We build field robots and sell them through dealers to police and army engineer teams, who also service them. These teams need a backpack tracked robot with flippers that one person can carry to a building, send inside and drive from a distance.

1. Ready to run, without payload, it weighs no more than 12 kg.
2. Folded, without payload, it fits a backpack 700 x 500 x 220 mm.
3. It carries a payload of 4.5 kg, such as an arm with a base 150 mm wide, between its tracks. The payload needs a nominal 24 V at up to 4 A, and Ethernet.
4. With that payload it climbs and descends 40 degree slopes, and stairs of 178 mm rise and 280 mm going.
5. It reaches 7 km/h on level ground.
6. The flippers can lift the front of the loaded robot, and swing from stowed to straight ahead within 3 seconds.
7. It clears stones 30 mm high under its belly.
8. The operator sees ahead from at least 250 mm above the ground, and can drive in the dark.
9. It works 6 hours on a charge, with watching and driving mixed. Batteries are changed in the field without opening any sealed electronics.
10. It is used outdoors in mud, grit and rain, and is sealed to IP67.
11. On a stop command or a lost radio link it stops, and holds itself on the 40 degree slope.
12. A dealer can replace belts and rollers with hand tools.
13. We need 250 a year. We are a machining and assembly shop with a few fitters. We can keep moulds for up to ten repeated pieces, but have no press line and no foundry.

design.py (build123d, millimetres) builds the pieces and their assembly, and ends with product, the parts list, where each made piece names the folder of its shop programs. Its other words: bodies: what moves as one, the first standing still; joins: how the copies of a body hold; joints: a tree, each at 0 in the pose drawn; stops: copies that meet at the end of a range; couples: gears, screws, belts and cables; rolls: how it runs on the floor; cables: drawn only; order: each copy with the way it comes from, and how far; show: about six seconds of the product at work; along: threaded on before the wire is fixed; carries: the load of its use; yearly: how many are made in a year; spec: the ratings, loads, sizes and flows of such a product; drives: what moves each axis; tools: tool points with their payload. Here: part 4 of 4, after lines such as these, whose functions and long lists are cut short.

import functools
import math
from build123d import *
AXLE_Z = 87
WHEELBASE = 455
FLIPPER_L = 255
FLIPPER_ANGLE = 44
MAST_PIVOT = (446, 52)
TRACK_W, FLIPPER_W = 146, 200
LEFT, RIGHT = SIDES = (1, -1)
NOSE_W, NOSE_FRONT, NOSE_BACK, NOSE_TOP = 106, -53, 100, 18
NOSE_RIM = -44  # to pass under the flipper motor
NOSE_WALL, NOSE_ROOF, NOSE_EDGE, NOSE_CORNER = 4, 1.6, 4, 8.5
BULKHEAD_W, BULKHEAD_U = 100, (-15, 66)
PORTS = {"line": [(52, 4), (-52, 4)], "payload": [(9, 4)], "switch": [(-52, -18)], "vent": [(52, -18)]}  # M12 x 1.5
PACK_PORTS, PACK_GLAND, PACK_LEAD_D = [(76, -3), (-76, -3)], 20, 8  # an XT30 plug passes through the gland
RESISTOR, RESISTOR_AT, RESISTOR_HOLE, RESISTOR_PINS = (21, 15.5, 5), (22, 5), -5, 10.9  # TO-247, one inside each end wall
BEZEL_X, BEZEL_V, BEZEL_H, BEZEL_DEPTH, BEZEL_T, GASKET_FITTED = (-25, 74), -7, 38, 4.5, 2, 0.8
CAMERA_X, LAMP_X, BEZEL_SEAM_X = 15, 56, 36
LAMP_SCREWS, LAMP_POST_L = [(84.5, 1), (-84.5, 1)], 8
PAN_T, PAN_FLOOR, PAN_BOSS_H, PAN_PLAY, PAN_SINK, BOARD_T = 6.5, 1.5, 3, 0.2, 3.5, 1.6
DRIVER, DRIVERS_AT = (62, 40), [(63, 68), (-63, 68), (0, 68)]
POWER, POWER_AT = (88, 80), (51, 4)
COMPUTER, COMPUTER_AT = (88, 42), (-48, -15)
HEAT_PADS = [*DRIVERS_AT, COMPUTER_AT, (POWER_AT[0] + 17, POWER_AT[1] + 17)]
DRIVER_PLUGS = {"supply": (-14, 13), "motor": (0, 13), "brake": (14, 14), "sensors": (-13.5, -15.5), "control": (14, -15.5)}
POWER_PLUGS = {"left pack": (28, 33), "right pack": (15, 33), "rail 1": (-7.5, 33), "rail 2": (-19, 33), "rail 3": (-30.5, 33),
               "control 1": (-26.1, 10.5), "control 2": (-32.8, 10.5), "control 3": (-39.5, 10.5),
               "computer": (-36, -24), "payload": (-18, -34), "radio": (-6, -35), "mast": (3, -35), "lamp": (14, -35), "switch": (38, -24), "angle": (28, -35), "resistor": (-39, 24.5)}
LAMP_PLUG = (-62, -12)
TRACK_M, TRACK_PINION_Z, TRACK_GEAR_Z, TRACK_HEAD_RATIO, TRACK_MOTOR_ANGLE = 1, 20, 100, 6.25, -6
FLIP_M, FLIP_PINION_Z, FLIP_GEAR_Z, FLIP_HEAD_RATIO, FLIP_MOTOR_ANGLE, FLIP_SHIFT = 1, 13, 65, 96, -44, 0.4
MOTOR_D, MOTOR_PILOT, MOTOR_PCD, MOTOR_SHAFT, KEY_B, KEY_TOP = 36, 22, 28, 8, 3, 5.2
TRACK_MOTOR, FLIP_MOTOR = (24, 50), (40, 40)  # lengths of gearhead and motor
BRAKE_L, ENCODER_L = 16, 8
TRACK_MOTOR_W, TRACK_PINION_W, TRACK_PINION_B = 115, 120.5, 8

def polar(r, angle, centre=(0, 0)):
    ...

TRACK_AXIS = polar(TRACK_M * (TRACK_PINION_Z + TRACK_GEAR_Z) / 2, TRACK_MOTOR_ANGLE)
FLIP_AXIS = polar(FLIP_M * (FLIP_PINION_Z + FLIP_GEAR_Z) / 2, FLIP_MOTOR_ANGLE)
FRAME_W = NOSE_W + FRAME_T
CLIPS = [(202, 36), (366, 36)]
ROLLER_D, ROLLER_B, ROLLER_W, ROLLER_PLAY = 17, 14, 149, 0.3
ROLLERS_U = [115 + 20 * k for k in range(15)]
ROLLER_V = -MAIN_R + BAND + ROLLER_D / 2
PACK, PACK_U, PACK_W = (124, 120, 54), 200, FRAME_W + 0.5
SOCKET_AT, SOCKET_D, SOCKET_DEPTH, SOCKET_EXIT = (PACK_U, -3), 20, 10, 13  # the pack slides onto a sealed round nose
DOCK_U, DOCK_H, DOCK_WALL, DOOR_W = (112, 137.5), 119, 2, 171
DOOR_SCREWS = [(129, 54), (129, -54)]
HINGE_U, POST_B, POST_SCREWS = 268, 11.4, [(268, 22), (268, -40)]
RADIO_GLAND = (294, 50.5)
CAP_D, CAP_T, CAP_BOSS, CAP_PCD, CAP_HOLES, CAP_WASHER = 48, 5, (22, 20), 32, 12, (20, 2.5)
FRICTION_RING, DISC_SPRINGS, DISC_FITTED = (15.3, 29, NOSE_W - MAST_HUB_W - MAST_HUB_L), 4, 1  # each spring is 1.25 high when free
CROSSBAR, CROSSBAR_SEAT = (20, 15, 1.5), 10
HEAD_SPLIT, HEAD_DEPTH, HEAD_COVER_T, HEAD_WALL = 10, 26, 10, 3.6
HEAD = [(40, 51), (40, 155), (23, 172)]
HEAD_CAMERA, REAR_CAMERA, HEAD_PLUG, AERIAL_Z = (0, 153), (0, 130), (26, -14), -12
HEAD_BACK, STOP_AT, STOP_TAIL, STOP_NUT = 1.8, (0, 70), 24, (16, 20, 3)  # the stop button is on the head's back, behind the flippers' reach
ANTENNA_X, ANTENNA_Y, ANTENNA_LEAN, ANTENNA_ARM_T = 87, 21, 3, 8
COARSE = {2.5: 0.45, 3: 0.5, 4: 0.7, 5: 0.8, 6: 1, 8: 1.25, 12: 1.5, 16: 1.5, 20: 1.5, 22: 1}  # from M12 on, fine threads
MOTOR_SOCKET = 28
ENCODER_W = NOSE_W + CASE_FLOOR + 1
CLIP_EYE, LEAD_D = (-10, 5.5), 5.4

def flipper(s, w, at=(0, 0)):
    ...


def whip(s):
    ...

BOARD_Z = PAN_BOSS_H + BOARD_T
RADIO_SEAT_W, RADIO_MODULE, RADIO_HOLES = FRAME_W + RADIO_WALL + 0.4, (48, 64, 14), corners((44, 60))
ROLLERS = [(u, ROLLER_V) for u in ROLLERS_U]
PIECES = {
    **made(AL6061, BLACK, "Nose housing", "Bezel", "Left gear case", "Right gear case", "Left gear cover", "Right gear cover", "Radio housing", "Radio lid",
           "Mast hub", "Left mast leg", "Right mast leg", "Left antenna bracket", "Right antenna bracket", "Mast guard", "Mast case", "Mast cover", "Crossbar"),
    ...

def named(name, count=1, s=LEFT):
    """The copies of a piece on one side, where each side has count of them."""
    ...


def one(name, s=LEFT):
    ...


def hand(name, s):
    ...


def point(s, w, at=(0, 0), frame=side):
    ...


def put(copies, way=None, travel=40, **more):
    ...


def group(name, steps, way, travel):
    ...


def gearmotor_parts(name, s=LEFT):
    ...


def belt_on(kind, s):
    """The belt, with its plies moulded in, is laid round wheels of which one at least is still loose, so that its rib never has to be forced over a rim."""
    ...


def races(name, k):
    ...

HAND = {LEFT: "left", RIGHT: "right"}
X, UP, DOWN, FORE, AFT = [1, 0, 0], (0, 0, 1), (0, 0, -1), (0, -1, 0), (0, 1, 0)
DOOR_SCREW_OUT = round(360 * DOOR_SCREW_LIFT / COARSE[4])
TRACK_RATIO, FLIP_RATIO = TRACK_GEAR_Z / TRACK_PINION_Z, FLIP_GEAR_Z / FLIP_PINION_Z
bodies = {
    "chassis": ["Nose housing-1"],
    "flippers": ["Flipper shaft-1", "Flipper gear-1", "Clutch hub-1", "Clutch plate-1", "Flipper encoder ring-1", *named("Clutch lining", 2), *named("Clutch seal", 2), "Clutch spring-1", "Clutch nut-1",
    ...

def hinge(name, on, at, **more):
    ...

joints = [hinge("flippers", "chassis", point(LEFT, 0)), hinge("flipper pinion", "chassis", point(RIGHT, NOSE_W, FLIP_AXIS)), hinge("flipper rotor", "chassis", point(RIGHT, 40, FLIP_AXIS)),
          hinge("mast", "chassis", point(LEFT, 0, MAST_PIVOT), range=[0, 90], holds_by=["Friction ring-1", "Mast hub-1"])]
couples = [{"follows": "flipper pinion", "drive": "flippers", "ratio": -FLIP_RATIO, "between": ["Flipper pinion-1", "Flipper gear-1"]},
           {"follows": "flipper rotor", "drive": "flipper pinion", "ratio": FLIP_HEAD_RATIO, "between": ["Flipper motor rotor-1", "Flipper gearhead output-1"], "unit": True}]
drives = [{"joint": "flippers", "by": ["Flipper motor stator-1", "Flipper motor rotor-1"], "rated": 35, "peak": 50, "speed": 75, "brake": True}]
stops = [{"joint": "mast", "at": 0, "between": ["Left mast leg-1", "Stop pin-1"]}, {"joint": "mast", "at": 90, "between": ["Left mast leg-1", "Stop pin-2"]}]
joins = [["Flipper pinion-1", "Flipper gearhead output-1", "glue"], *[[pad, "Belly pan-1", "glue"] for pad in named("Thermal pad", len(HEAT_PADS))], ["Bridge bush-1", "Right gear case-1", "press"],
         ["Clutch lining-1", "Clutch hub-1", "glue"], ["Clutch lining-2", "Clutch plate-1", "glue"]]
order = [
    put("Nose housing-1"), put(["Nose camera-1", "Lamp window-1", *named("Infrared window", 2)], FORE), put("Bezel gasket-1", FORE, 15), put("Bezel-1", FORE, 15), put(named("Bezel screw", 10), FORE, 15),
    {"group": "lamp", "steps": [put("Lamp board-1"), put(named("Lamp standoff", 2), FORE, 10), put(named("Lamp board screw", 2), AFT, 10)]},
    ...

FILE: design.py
for s in SIDES:
    out, inward, n, k = (s, 0, 0), (-s, 0, 0), HAND[s], 1 + (s == RIGHT)
    case, cover, frame, hub = hand("gear case", s), hand("gear cover", s), hand("side frame", s), one("Drive hub", s)
    pair, rollers = (2 * k - 1, 2 * k), list(zip(named("Road roller", len(ROLLERS), s), named("Roller bush", len(ROLLERS), s)))
    bodies |= {
        f"{n} track": [hub, *[one(p, s) for p in ("Track gear", "Drive wheel", "Flipper wheel", "Hub circlip", "End bearing outer", "Shaft seal")],
                       *named("Gear screw", 6, s), *named("Hub bearing inner", 2, s)],
        f"{n} pinion": [one("Track pinion", s), one("Track gearhead output", s)], f"{n} rotor": [one("Track motor rotor", s)],
        f"{n} idler": [one("Idler wheel", s), one("Idler hub", s), one("Idler circlip", s), *named("Idler bearing outer", 2, s)], f"{n} tip": [one("Tip roller", s), one("Tip bush", s)],
        **{f"{n} roller {i + 1}": list(copies) for i, copies in enumerate(rollers)},
        f"{n} door": [one("Battery door", s)], **{f"{n} door screw {i + 1}": [c] for i, c in enumerate(named("Door screw", 2, s))}}
    joints += [hinge(f"{n} track", "chassis", point(s, TRACK_W)), hinge(f"{n} pinion", "chassis", point(s, TRACK_PINION_W, TRACK_AXIS)), hinge(f"{n} rotor", "chassis", point(s, 60, TRACK_AXIS)),
               hinge(f"{n} idler", "chassis", point(s, TRACK_W, (WHEELBASE, 0))), hinge(f"{n} tip", "flippers", point(s, FLIPPER_W, (FLIPPER_L, 0), flipper)),
               *[hinge(f"{n} roller {i + 1}", "chassis", point(s, ROLLER_W, (u, ROLLER_V))) for i, u in enumerate(ROLLERS_U)],
               # The door screws come off their inserts' threads, and then hang in the door by their necks.
               *[hinge(f"{n} door screw {i + 1}", "chassis", point(s, DOOR_W, p)) | {"type": "screw", "axis": list(out), "pitch": COARSE[4], "range": [0, DOOR_SCREW_OUT], "comes_out": True}
                 for i, p in enumerate(DOOR_SCREWS)],
               hinge(f"{n} door", "chassis", point(s, DOOR_W, (HINGE_U, 0))) | {"axis": [0, 0, s], "range": [0, 90], "holds_by": "hand", "after": {f"{n} door screw {i}": DOOR_SCREW_OUT for i in (1, 2)}}]
    couples += [{"follows": f"{n} pinion", "drive": f"{n} track", "ratio": -TRACK_RATIO, "between": [one("Track pinion", s), one("Track gear", s)]},
                {"follows": f"{n} rotor", "drive": f"{n} pinion", "ratio": TRACK_HEAD_RATIO, "between": [one("Track motor rotor", s), one("Track gearhead output", s)], "unit": True},
                {"follows": f"{n} idler", "drive": f"{n} track", "between": [one("Idler wheel", s), one("Drive wheel", s)], "belt": one("Main belt", s)},
                {"follows": f"{n} tip", "drive": f"{n} track", "between": [one("Tip roller", s), one("Flipper wheel", s)], "belt": one("Flipper belt", s)}]
    drives += [{"joint": f"{n} track", "by": [one("Track motor stator", s), one("Track motor rotor", s)], "rated": 4.3, "peak": 9, "speed": 1630, "brake": True}]
    joins += [[one("Track pinion", s), one("Track gearhead output", s), "glue"], [one("Mast hub", s), "Crossbar-1", "glue"], *[[bush, roller, "press"] for roller, bush in rollers],
              [one("Friction ring", s), frame, "glue"], *[[one(f"{kind} belt", s), ply, "overmould"] for kind in ("Main", "Flipper") for ply in named(f"{kind} cord ply", 2, s)],
              *[[pin, one("Hinge post", s), "glue"] for pin in named("Hinge pin", 2, s)],
              *[[a, b, "press"] for a, b in (
                  (one("Shaft bush", s), "Nose housing-1"), (one("End bearing outer", s), hub), (one("End bearing inner", s), "Flipper shaft-1"),
                  (one("Hub seal", s), cover), (one("Shaft seal", s), hub), (one("Pivot bush", s), frame), (one("Tip bush", s), one("Tip roller", s)))],
              *[[c, to, "press"] for name, count, to in (("Hub bearing outer", 2, cover), ("Hub bearing inner", 2, hub), ("Idler bearing outer", 2, one("Idler hub", s)), ("Nose dowel", 2, "Nose housing-1"),
                                                         ("Cover dowel", 2, case), ("Stop pin", 2, frame), ("Frame dowel", 2, frame), ("Door insert", 2, one("Battery dock", s)))
                for c in named(name, count, s)],
              *[[c, one("Battery dock" if i < 2 else "Hinge post", s), "press"] for i, c in enumerate(named("Foot insert", 4, s))],
              *[[one(a, s), b, "snap"] for a, b in (("Hub circlip", hub), ("Idler circlip", one("Idler hub", s)), ("Shaft ring", "Flipper shaft-1"), ("Push clip", "Crossbar-1"))]]
    stops += [{"joint": f"{n} door", "at": 90, "between": [one("Battery door", s), one("Hinge post", s)]}]
    order += [put(one("Shaft bush", s), out, 125), put([one("End seal", s), *named("Nose dowel", 2, s)], out, 15),
              *group(f"{n} gear case", [put(case), put(gearmotor_parts("Track", s), inward, 30), put(named("Track motor screw", 4, s), out, 25), put(one("Track pinion", s), out, 20),
                                        put([one("Strap loop", s), named("Payload screw", 3, s)[0]], inward, 15), put(named("Loop screw", 2, s), out, 30), put(named("Cover dowel", 2, s), out, 15),
                                        *[put("Bridge bush-1", out, 15)] * (s == RIGHT)], out, 220),
              put(named("Case screw with thread lock", 2, s), out, 35)]
    if s == LEFT:
        order += [put(["Flipper encoder-1", "Flipper encoder ring-1"], out, 120), put("Tether screw-1", out, 25)]
    else:
        order += group("clutch", [put("Clutch hub-1"), put("Clutch seal-1", inward, 10), put("Clutch lining-1", out, 15), put("Flipper gear-1", out, 20),
                                  *group("clutch plate", [put("Clutch plate-1"), put("Clutch seal-2", out, 10), put("Clutch lining-2", inward, 10)], out, 15),
                                  put("Clutch spring-1", out, 10), put("Clutch nut-1", out, 10)], out, 120)
    order += [put(one("Shaft ring", s), out, 110),
              # The hub is pressed into the outboard bearing while a tube through the empty inboard seat backs its inner ring.
              # The inboard bearing follows under a flat ram on both its rings, with cover and hub on a stepped nest.
              *group(f"{n} gear cover", [put(cover), put(races("Hub", pair[1]), out, 20), put(one("Hub seal", s), out, 10), put(hub, out, 40),
                                         put(races("Hub", pair[0]), inward, 15), put(one("Cover seal", s), inward, 15), put(one("Track gear", s), inward, 15), put(named("Gear screw", 6, s), inward, 15)], out, 110),
              put(named("Cover bolt", 7, s)[:4], path=[[-30 * s, 0, 0], [0, 0, 50]]), put(named("Cover bolt", 7, s)[4:], path=[[-30 * s, 0, 0], [0, -40, -60]]),
              put(named("Cover screw", 2, s), out, 15), put(races("End", k), out, 40), put(one("Shaft seal", s), out, 35)]
    radio = [put("Radio housing-1", out, 20), put(named("Radio standoff", 4), out, 60), put("Radio pad-1", out, 60), put("Radio-1", out, 60), put(named("Radio screw", 4), out, 60),
             put("Radio gland-1", inward, 25), *group("radio lid", [put("Radio lid-1"), put("Radio seal-1", inward, 10)], out, 15), put(named("Lid screw", 4), out, 15)]
    order += group(f"{n} side frame", [
        put(frame), put([one("Pivot bush", s), *named("Stop pin", 2, s), *named("Frame dowel", 2, s), *named("Cable clip", 2, s), *named("Payload screw", 3, s)[1:]], inward, 25),
        put([*named("Clip screw", 2, s), one("Friction ring", s)], inward, 15), put(one("Slide rail", s), out, 15), put(named("Slide screw", 4, s), out, 25), *radio * (s == LEFT),
        put(one("Idler axle", s), out, 30), put(one("Axle washer", s), inward, 20), put(one("Axle nut", s), inward, 20), put(one("Tension screw", s), AFT, 45)], None, 0)[:1]
    order += [put(f"@{n} side frame", path=[[3 * s, 0, 0], [0, 100, 0], [100 * s, 0, 0]]), put(named("Frame screw with thread lock", 2, s), inward, 15), put(named("Frame bolt", 2, s), out, 40)]
order += [
    *group("mast", [
        put("Crossbar-1"), put(named("Push clip", 2), DOWN, 10), put("Mast hub-1", X, 15), put("Mast hub-2", (-1, 0, 0), 15), put(["Left mast leg-1", "Right mast leg-1"], AFT, 20), put([hand("antenna bracket", s) for s in SIDES], AFT, 20), put(named("Foot screw", 4), AFT, 35),
        *group("head", [put("Mast case-1"), put("Mast camera-2", AFT, 20), put("Head nut-2", FORE, 25), put("Stop button-1", AFT, 40), put("Stop nut-1", FORE, 40), put(["Satellite antenna-1", "Radome-1"], UP, 15), put("Head nut-3", DOWN, 8),
                        put("Mast plug-1", DOWN, 15),
                        *group("head cover", [put("Mast cover-1"), put(["Video encoder-1", "Mast seal-1"], AFT, 20), put([*named("Encoder screw", 3), "Mast camera-1"], FORE, 20),
                                              put("Head nut-1", AFT, 20)], FORE, 20),
                        put(named("Head screw", 5), FORE, 15)], AFT, 50),
        put(named("Mast guard", 2), FORE, 15), put(named("Leg screw", 4), FORE, 30), put(named("Whip antenna", 2), (0, math.sin(math.radians(ANTENNA_LEAN)), math.cos(math.radians(ANTENNA_LEAN))), 15)], UP, 60),
    *group("belly pan", [put("Belly pan-1"), put(["Pan seal-1", *named("Thermal pad", len(HEAT_PADS))], UP, 10),
                         put([*named("Driver board", 3), "Power board-1", "Computer-1"], UP, 10), put(named("Board screw", 20), UP, 15)], DOWN, 50),
    put(named("Pan screw", 8), DOWN, 15)]
for s in SIDES:
    out, inward, n, k = (s, 0, 0), (-s, 0, 0), HAND[s], 1 + (s == RIGHT)
    order += [put(one("Pivot washer", s), out, 15), *[put(c, out, 15) for c in named("Disc spring", DISC_SPRINGS, s)], put(one("Pivot screw", s), out, 35),
              # The belt goes on together with both its wheels, and the rollers are set down into it afterwards.
              *group(f"{n} track", [
                  put(one("Drive wheel", s)),
                  *group(f"{n} idler", [put(one("Idler hub", s)), put(races("Idler", 2 * k - 1), inward, 15), put(one("Idler spacer", s), out, 30), put(races("Idler", 2 * k), out, 15),
                                        put(one("Idler wheel", s), inward, 35), put(one("Idler circlip", s), inward, 10)], out, 40),
                  *belt_on("Main", s)], out, 115),
              put(one("Idler cap", s), out, 15), put(one("Idler screw", s), out, 25),
              {"group": f"{n} rollers", "steps": [put(one("Roller rail", s)), *[step for i, c in enumerate(named("Road roller", len(ROLLERS), s)) for step in group(
                  f"{n} roller {i + 1}", [put(c), put(named("Roller bush", len(ROLLERS), s)[i], inward, 15)], out, 15)], put(named("Roller screw", len(ROLLERS), s), out, 30)]},
              put(f"@{n} rollers", path=[[0, 0, 3], [70 * s, 0, 0]]), put(named("Rail screw", 4, s), inward, 25),
              *group(f"{n} pack socket", [put(one("Pack socket", s)), put(one("Pack seal", s), out, 10)], inward, 25), put(named("Socket screw", 2, s), inward, 25),
              *group(f"{n} dock", [put(one("Battery dock", s)), put(named("Foot insert", 4, s)[:2], inward, 15), put(named("Door insert", 2, s), out, 20)], out, 70),
              put(named("Bay screw", 4, s)[:2], inward, 25), put(one("Battery", s), out, 70),
              *group(f"{n} door", [put(one("Hinge post", s)), put(named("Foot insert", 4, s)[2:], inward, 15), put(one("Battery door", s), out, 20),
                                   put(named("Hinge pin", 2, s)[0], UP, 20), put(named("Hinge pin", 2, s)[1], DOWN, 20)], out, 70),
              put(named("Bay screw", 4, s)[2:], inward, 25), put(named("Door screw", 2, s), out, 15),
              put(one("Flipper wheel", s), out, 35), put(one("Hub circlip", s), out, 15),
              *group(f"{n} flipper", [put(one("Flipper arm", s)), put(one("Flipper cap", s), out, 25), put(named("Cap screw", CAP_HOLES, s), inward, 30), put(one("Tip slider", s), inward, 15),
                                      put(one("Flipper frame", s), inward, 15), put(named("Slider sleeve", 2, s), inward, 20), put(named("Truss screw", 3, s) + named("Slider screw", 2, s), inward, 30)], out, 35),
              put(one("Cap washer", s), out, 10), put(one("Shaft screw", s), out, 20),
              # The tip roller is loose while the belt goes on; then its pin goes in, and the slider is drawn out and clamped.
              *group(f"{n} tip", [put(one("Tip roller", s)), put(one("Tip bush", s), inward, 20)], inward, 15), *belt_on("Flipper", s),
              put(one("Tip pin", s), inward, 25), put(one("Tip screw", s), out, 20)]

BEND = 3.2  # cables bend at this many diameters
BOARD_V, OVER_MOTORS, UNDER_MOTORS = NOSE_RIM + BOARD_Z, 14, -26.5
GLAND_U, CLIP_W, CLIP_V, BAR_V = NOSE_BACK - 8, NOSE_W - CLIP_EYE[1], CLIPS[0][1] + CLIP_EYE[0], MAST_PIVOT[1] - CROSSBAR[1] / 2 - CLIP_EYE[1]


def cable(d, colour, *corners, on_mast=0):
    """A cable along corners (x, u, v), each of them rounded; the first on_mast of them move with the mast."""
    points = [Vector(x, u, AXLE_Z + v) for x, u, v in corners]
    ways = [(b - a).normalized() for a, b in zip(points, points[1:])]
    through = [(0, points[0], ways[0])]
    for k, (a, b) in enumerate(zip(ways, ways[1:]), 1):
        lead = BEND * d * math.tan(math.radians(a.get_angle(b) / 2))
        through += [(k, points[k] - a * lead, a), (k, points[k] + b * lead, b)]
    through += [(len(ways), points[-1], ways[-1])]
    return {"d": d, "finish": colour + " rubber", "through": [["mast" if k < on_mast else "chassis", [round(c, 2) for c in p], [round(c, 3) for c in way]] for k, p, way in through]}


def drop(at, plug, v, dx=0):
    """Down from the height v into a board's plug."""
    return [(at[0] + plug[0] + dx, at[1] + plug[1], h) for h in (v, BOARD_V)]


def to_power(plug, v, dx=0):
    return drop(POWER_AT, POWER_PLUGS[plug], v, dx)


def to_driver(k, plug, v):
    return drop(DRIVERS_AT[k], DRIVER_PLUGS[plug], v)


def to_computer(s, v, u=0):
    return [(COMPUTER_AT[0] + 36 * s, COMPUTER_AT[1] + u, h) for h in (v, BOARD_V + 6)]


def from_gland(x, v):
    return [(x, GLAND_U, v), (x, GLAND_U - 5, v), (x, GLAND_U - 18, OVER_MOTORS), (x, TRACK_AXIS[0] - 6, OVER_MOTORS)]


def service_loop(start, turn_x, to):
    """From the corner start along x to turn_x, and back lower down to a plug: slack for lowering the belly pan."""
    return [start, (turn_x, *start[1:]), (turn_x, start[1], to[0][2]), *to]


def from_port(x, v, u, turn_x, to):
    """From the rear wall over the motors as far as u, and through a service loop."""
    return [*from_gland(x, v), *service_loop((x, u, OVER_MOTORS), turn_x, to)]


def in_head(*corners):
    return cable(1.4, "grey", *[(x, MAST_PIVOT[0] + y, MAST_PIVOT[1] + z) for x, y, z in corners], on_mast=len(corners))


def hinge_loop(s, du=0):
    """From under the crossbar through a slack loop to the side frame's rear clip."""
    return [(s * 70, MAST_PIVOT[0] + du, BAR_V), (s * 76, 412 + du, 4), (s * (CLIP_W + du), CLIPS[1][0] + 18, CLIP_V)]


def into_radio(du, dv, v):
    u, high = RADIO_GLAND[0] + du, RADIO_GLAND[1] + dv
    return [(66, u, high), (FRAME_W + 35, u, high), (FRAME_W + 35, u + 8, v), (RADIO_SEAT_W + RADIO_MODULE[2], u + 8, v)]


# Rails
#   pack    25.2 V (21 to 29.4), 20 A from each pack: pack socket > 2 x 2.5 mm2 through its gland > XT30 > power board (fuse, pack switch). The controller closes a
#           pack's switch when the pack is within 0.5 V of the rail, so that neither pack charges the other and both take the braking current; on one pack it keeps the drives to 20 A.
#   motors  the pack rail behind the power board's stop switch, 30 A peak: fuse, XT30 and 2 x 1.5 mm2 to each driver board. A stop command, a lost radio link or the
#           watchdog opens the switch, and the spring brakes close. The operator's controller has a stop button, and so has the mast. The mast's button holds the switch
#           closed directly, through the two wires that 12 V and Ethernet leave free in the mast lead; in the nose they run with its 12 V pair to the power board.
#           Braking at rated torque from top speed returns 184 W. If the packs are full, a chopper puts up to 187 W at 30 V into two resistors in series on the nose's end walls,
#           and the controller slows a long descent until that is 100 W.
#   12 V    2 A, converter on the power board: radio 6 W, mast head 5 W, lamp board 3 W
#   5 V     2 A, converter on the power board: computer 8 W, nose camera, flipper shaft encoder. Each driver has a 0.6 A converter for its logic, Hall sensors and encoder.
# Drives: driver 1 left track (6 A, limit 12.5 A, fuse 15 A), driver 2 right track (the same), driver 3 flippers (3 A, the clutch slips at 4 A, limit 5 A, fuse 7 A).
#   A thermistor in each winding draws its limit down to the rated current at 125 C. Each driver has a 3 x 1 mm2 lead with an MR30 plug (15 A) to its motor, a switched pair
#   to its brake (0.25 A), a flat cable to the Hall sensors, encoder and thermistor, and a flat cable to the controller on the power board, which reads its current.
# Every lead from the nose to the belly pan is long enough for the pan to hang 80 below the nose while it is plugged. The contacts of the radio and mast
#   leads go into their housings after the leads have passed their glands. Small plugs whose pins differ are of different series or pin counts.
# Sensors: flipper shaft encoder > power board; nose camera > computer (USB); mast cameras and satellite antenna > video encoder > mast lead > computer (Ethernet);
#   whips > coax > radio > radio lead > computer (Ethernet). The power switch, behind a 2 A fuse, turns on the power board's converters.
#   The payload socket has the motor rail behind a 4 A fuse, and Ethernet from the computer.
flip_top, (tu, tv), fu = FLIP_AXIS[1] + MOTOR_D / 2, TRACK_AXIS, FLIP_AXIS[0]
flip_x = [FLIP_MOTOR[0] + depth - BULKHEAD_W for depth in (MOTOR_SOCKET, FLIP_MOTOR[1] + BRAKE_L / 2, FLIP_MOTOR[1] + BRAKE_L + ENCODER_L / 2)]
track_x = [TRACK_MOTOR_W - TRACK_MOTOR[0] - depth for depth in (MOTOR_SOCKET, TRACK_MOTOR[1] + BRAKE_L / 2, TRACK_MOTOR[1] + BRAKE_L + ENCODER_L / 2)]
port_v, (plug_x, plug_z) = PORTS["line"][0][1], HEAD_PLUG
resistor_w, resistor_tip, angle_way = BULKHEAD_W - RESISTOR[2] / 2, RESISTOR_AT[0] + RESISTOR[0] / 2 + 6, polar(34, FLIP_MOTOR_ANGLE)
(switch_x, switch_v), payload_x = PORTS["switch"][0], PORTS["payload"][0][0]
cables = [
    cable(3.6, "orange", (flip_x[0], fu, flip_top - 0.6), *[(x, u, 10.6) for x, u in ((flip_x[0], fu), (-70, fu), (-70, 4), (0, 4))], *to_driver(2, "motor", 10.6)),
    cable(1.8, "blue", (flip_x[1], fu, flip_top - 0.5), *[(x, u, 4) for x, u in ((flip_x[1], fu), (-60, fu), (-60, 15), (-6, 15))], *to_driver(2, "brake", 4)),
    cable(1, "grey", (flip_x[2], fu, flip_top - 0.5), *service_loop((flip_x[2], fu, 1), 55, to_driver(2, "sensors", -6))),
    cable(1.6, "grey", (ENCODER_W + 4.5, *polar(22, FLIP_MOTOR_ANGLE)), (ENCODER_W + 4.5, *angle_way), (30, *angle_way), (30, 12, angle_way[1]), (79, 12, angle_way[1]), *to_power("angle", angle_way[1])),
    cable(2, "black", (CAMERA_X, NOSE_FRONT + BEZEL_DEPTH + 24, BEZEL_V), *service_loop((CAMERA_X, COMPUTER_AT[1], BEZEL_V), 62, to_computer(LEFT, -20))),
    cable(2, "red", *to_power("computer", -23)[::-1], *to_computer(LEFT, -23, -8)),
    cable(2, "red", (LAMP_PLUG[0], NOSE_FRONT + NOSE_WALL + LAMP_POST_L + BOARD_T, LAMP_PLUG[1]), *service_loop((LAMP_PLUG[0], -30, LAMP_PLUG[1]), -92, to_power("lamp", -25))),
    *[cable(2, colour, (s * resistor_w, resistor_tip - 3.4 + 1.1 * s, RESISTOR_AT[1] + RESISTOR_PINS / 2),
            *service_loop((s * 70, resistor_tip - 3.4 + 1.1 * s, 7.5), turn_x, to_power("resistor", v, -s))) for colour, s, turn_x, v in (("red", LEFT, -15, -8), ("black", RIGHT, 40, -12))],
    cable(2, "black", *[(s * resistor_w, resistor_tip, RESISTOR_AT[1] - RESISTOR_PINS / 2) for s in SIDES]),
    cable(1.4, "blue", *[(switch_x, u, v) for u, v in ((NOSE_BACK - 14, switch_v), (NOSE_BACK - 18, switch_v), (NOSE_BACK - 27, UNDER_MOTORS), (50, UNDER_MOTORS))], (10, 50, UNDER_MOTORS), *to_power("switch", -22)),
    cable(2.6, "red", *from_port(payload_x + 1.4, port_v, -19, 78, to_power("payload", -4))),
    cable(2.4, "blue", *from_port(payload_x - 1.4, port_v, -12, -62, to_computer(LEFT, -3, 3))),
    cable(LEAD_D, "black", (plug_x, MAST_PIVOT[0] + HEAD_SPLIT - plug_z, MAST_PIVOT[1] + HEAD[0][1] - 33), (plug_x, MAST_PIVOT[0] + HEAD_SPLIT - plug_z, BAR_V), (-5, MAST_PIVOT[0], BAR_V),
          *hinge_loop(RIGHT), (-CLIP_W, CLIPS[0][0] - 18, CLIP_V), (PORTS["line"][1][0], 140, port_v), (PORTS["line"][1][0], GLAND_U, port_v), on_mast=4),
    cable(LEAD_D, "black", (PORTS["line"][0][0], GLAND_U, port_v), (PORTS["line"][0][0], 140, port_v), (CLIP_W, CLIPS[0][0] - 18, CLIP_V), (CLIP_W, CLIPS[0][0] + 18, CLIP_V), (66, 255, RADIO_GLAND[1]),
          *into_radio(-1.1, 0, 8)),
    in_head((HEAD_CAMERA[0], 11, HEAD_CAMERA[1]), (HEAD_CAMERA[0], 22, HEAD_CAMERA[1]), (25, 22, 136), (25, 14, 136)),
    in_head((REAR_CAMERA[0], 23, REAR_CAMERA[1]), (REAR_CAMERA[0], 12, REAR_CAMERA[1]), (REAR_CAMERA[0], 12, 120)),
    in_head((0, HEAD_SPLIT - AERIAL_Z, HEAD[2][1] - 9), (0, HEAD_SPLIT - AERIAL_Z, 159), (-16, 26, 145), (-16, 26, 105), (-16, 14, 105)),
    in_head((plug_x, HEAD_SPLIT - plug_z, HEAD[0][1] + 8), (plug_x, HEAD_SPLIT - plug_z, 88), (plug_x, 14, 88)),
    in_head((STOP_AT[0], HEAD_SPLIT + HEAD_DEPTH - STOP_TAIL, STOP_AT[1]), (STOP_AT[0], 6, STOP_AT[1]), (plug_x - 4, 6, STOP_AT[1]), (plug_x - 4, HEAD_SPLIT - plug_z, STOP_AT[1]),
            (plug_x - 4, HEAD_SPLIT - plug_z, HEAD[0][1] + 8)),
]
for k, s in enumerate(SIDES):
    (pack_x, pack_v), line_x, stud = PACK_PORTS[k], PORTS["line"][k][0], (whip(s) * Pos(0, 0, -9)).position
    socket_x, spout_u = s * (NOSE_W - SOCKET_EXIT), PACK_U - SOCKET_D / 2 - 4
    cables += [
        cable(PACK_LEAD_D, "black", (socket_x, spout_u, SOCKET_AT[1]), (socket_x, spout_u - 12, SOCKET_AT[1]), (pack_x, NOSE_BACK + 36, pack_v), (pack_x, GLAND_U, pack_v)),
        *[cable(2.6, colour, *from_port(pack_x + dx * 0.56, pack_v, 23 + 7 * k + dx * 0.56, (24, 92)[k], to_power(f"{HAND[s]} pack", -4, dx))) for colour, dx in (("red", 2.5), ("black", -2.5))],
        cable(2, "red", *from_port(line_x + 1.2, port_v, -13 - 3 * k, 96, to_power(("radio", "mast")[k], -2 * k))),
        cable(2.4, "blue", *from_port(line_x - 1.2, port_v, -22 - 3 * k, (-55, -5)[k], to_computer(s, -3, (-4, 3)[k]))),
        cable(3.6, "orange", (s * track_x[0], tu + 15.5, tv + 4), *service_loop((s * track_x[0], 81, 13), s * 16, to_driver(k, "motor", -11))),
        cable(1.8, "blue", (s * track_x[1], tu + 16.4, tv + 4), *service_loop((s * track_x[1], 85 + 2 * k, 6), -s * 10, to_driver(k, "brake", -7))),
        cable(1, "grey", (s * track_x[2], tu + 16, tv - 4), *service_loop((s * track_x[2], 78, -18), (93, 17)[k], to_driver(k, "sensors", UNDER_MOTORS))),
        cable(1.8, "black", (stud.X, stud.Y, stud.Z - AXLE_Z), (stud.X, stud.Y, 30), *{LEFT: [(30, 466, BAR_V), (30, MAST_PIVOT[0] + 1, BAR_V)], RIGHT: [(-70, 466, 32), (-62, MAST_PIVOT[0] - 1, BAR_V + 2.6)]}[s],
              *hinge_loop(LEFT, s), (CLIP_W + s, CLIPS[1][0] - 14, CLIP_V), (66, 325, RADIO_GLAND[1] + s), *into_radio(2.5, s, 16 + 3 * s), on_mast=5)]
for k, (v, between) in enumerate(((-15, [(12.5, 37), (12.5, 85.5)]), (-18.5, [(9, 37), (9, 85.5)]), (-22, []))):
    cables += [cable(3.2, "red", *to_power(f"rail {k + 1}", v)[::-1], *[(x, u, v) for x, u in between], *to_driver(k, "supply", v)),
               cable(1, "grey", *to_power(f"control {k + 1}", UNDER_MOTORS + 1)[::-1], (9, 48, UNDER_MOTORS + 1), *to_driver(k, "control", UNDER_MOTORS))]


def drive_to(mm, **more):
    return {"roll": mm, **{f"{n} roller {i + 1}": round(math.degrees(2 * mm / ROLLER_D)) for n in HAND.values() for i in range(len(ROLLERS_U))}, **more}


product = {
    "name": "Backpack tracked robot with flippers (small unmanned ground vehicle)",
    "yearly": 250,
    "pieces": PIECES, "bodies": bodies, "joins": joins, "joints": joints, "stops": stops, "couples": couples, "drives": drives, "cables": cables, "order": order,
    "rolls": {"along": [0, -1, 0], "wheels": [[f"{HAND[s]} track", one("Drive wheel", s)] for s in SIDES]},  # it runs on the belts that these wheels drive
    "tools": [{"on": "Nose housing-1", "at": [0, 50, AXLE_Z + NOSE_TOP], "payload_kg": 4.5}],
    "show": [{"light": True, "move": drive_to(350), "seconds": 1.4}, {"move": drive_to(550, flippers=FLIPPER_ANGLE + 10), "seconds": 1.2},
             {"move": drive_to(250, flippers=FLIPPER_ANGLE - 180, mast=90), "seconds": 2}, {"move": drive_to(0, flippers=0, mast=0), "seconds": 1.6}],
    "carries": [{"on": ["Left gear case-1", "Right gear case-1", "Left side frame-1", "Right side frame-1"], "newtons": 45}],
    "spec": {"grams": 9100, "volts": 25.2, "watts": 50, "run_hours": 6, "ip": 67, "use": "outdoor", "size": [None, None, 330]},
}
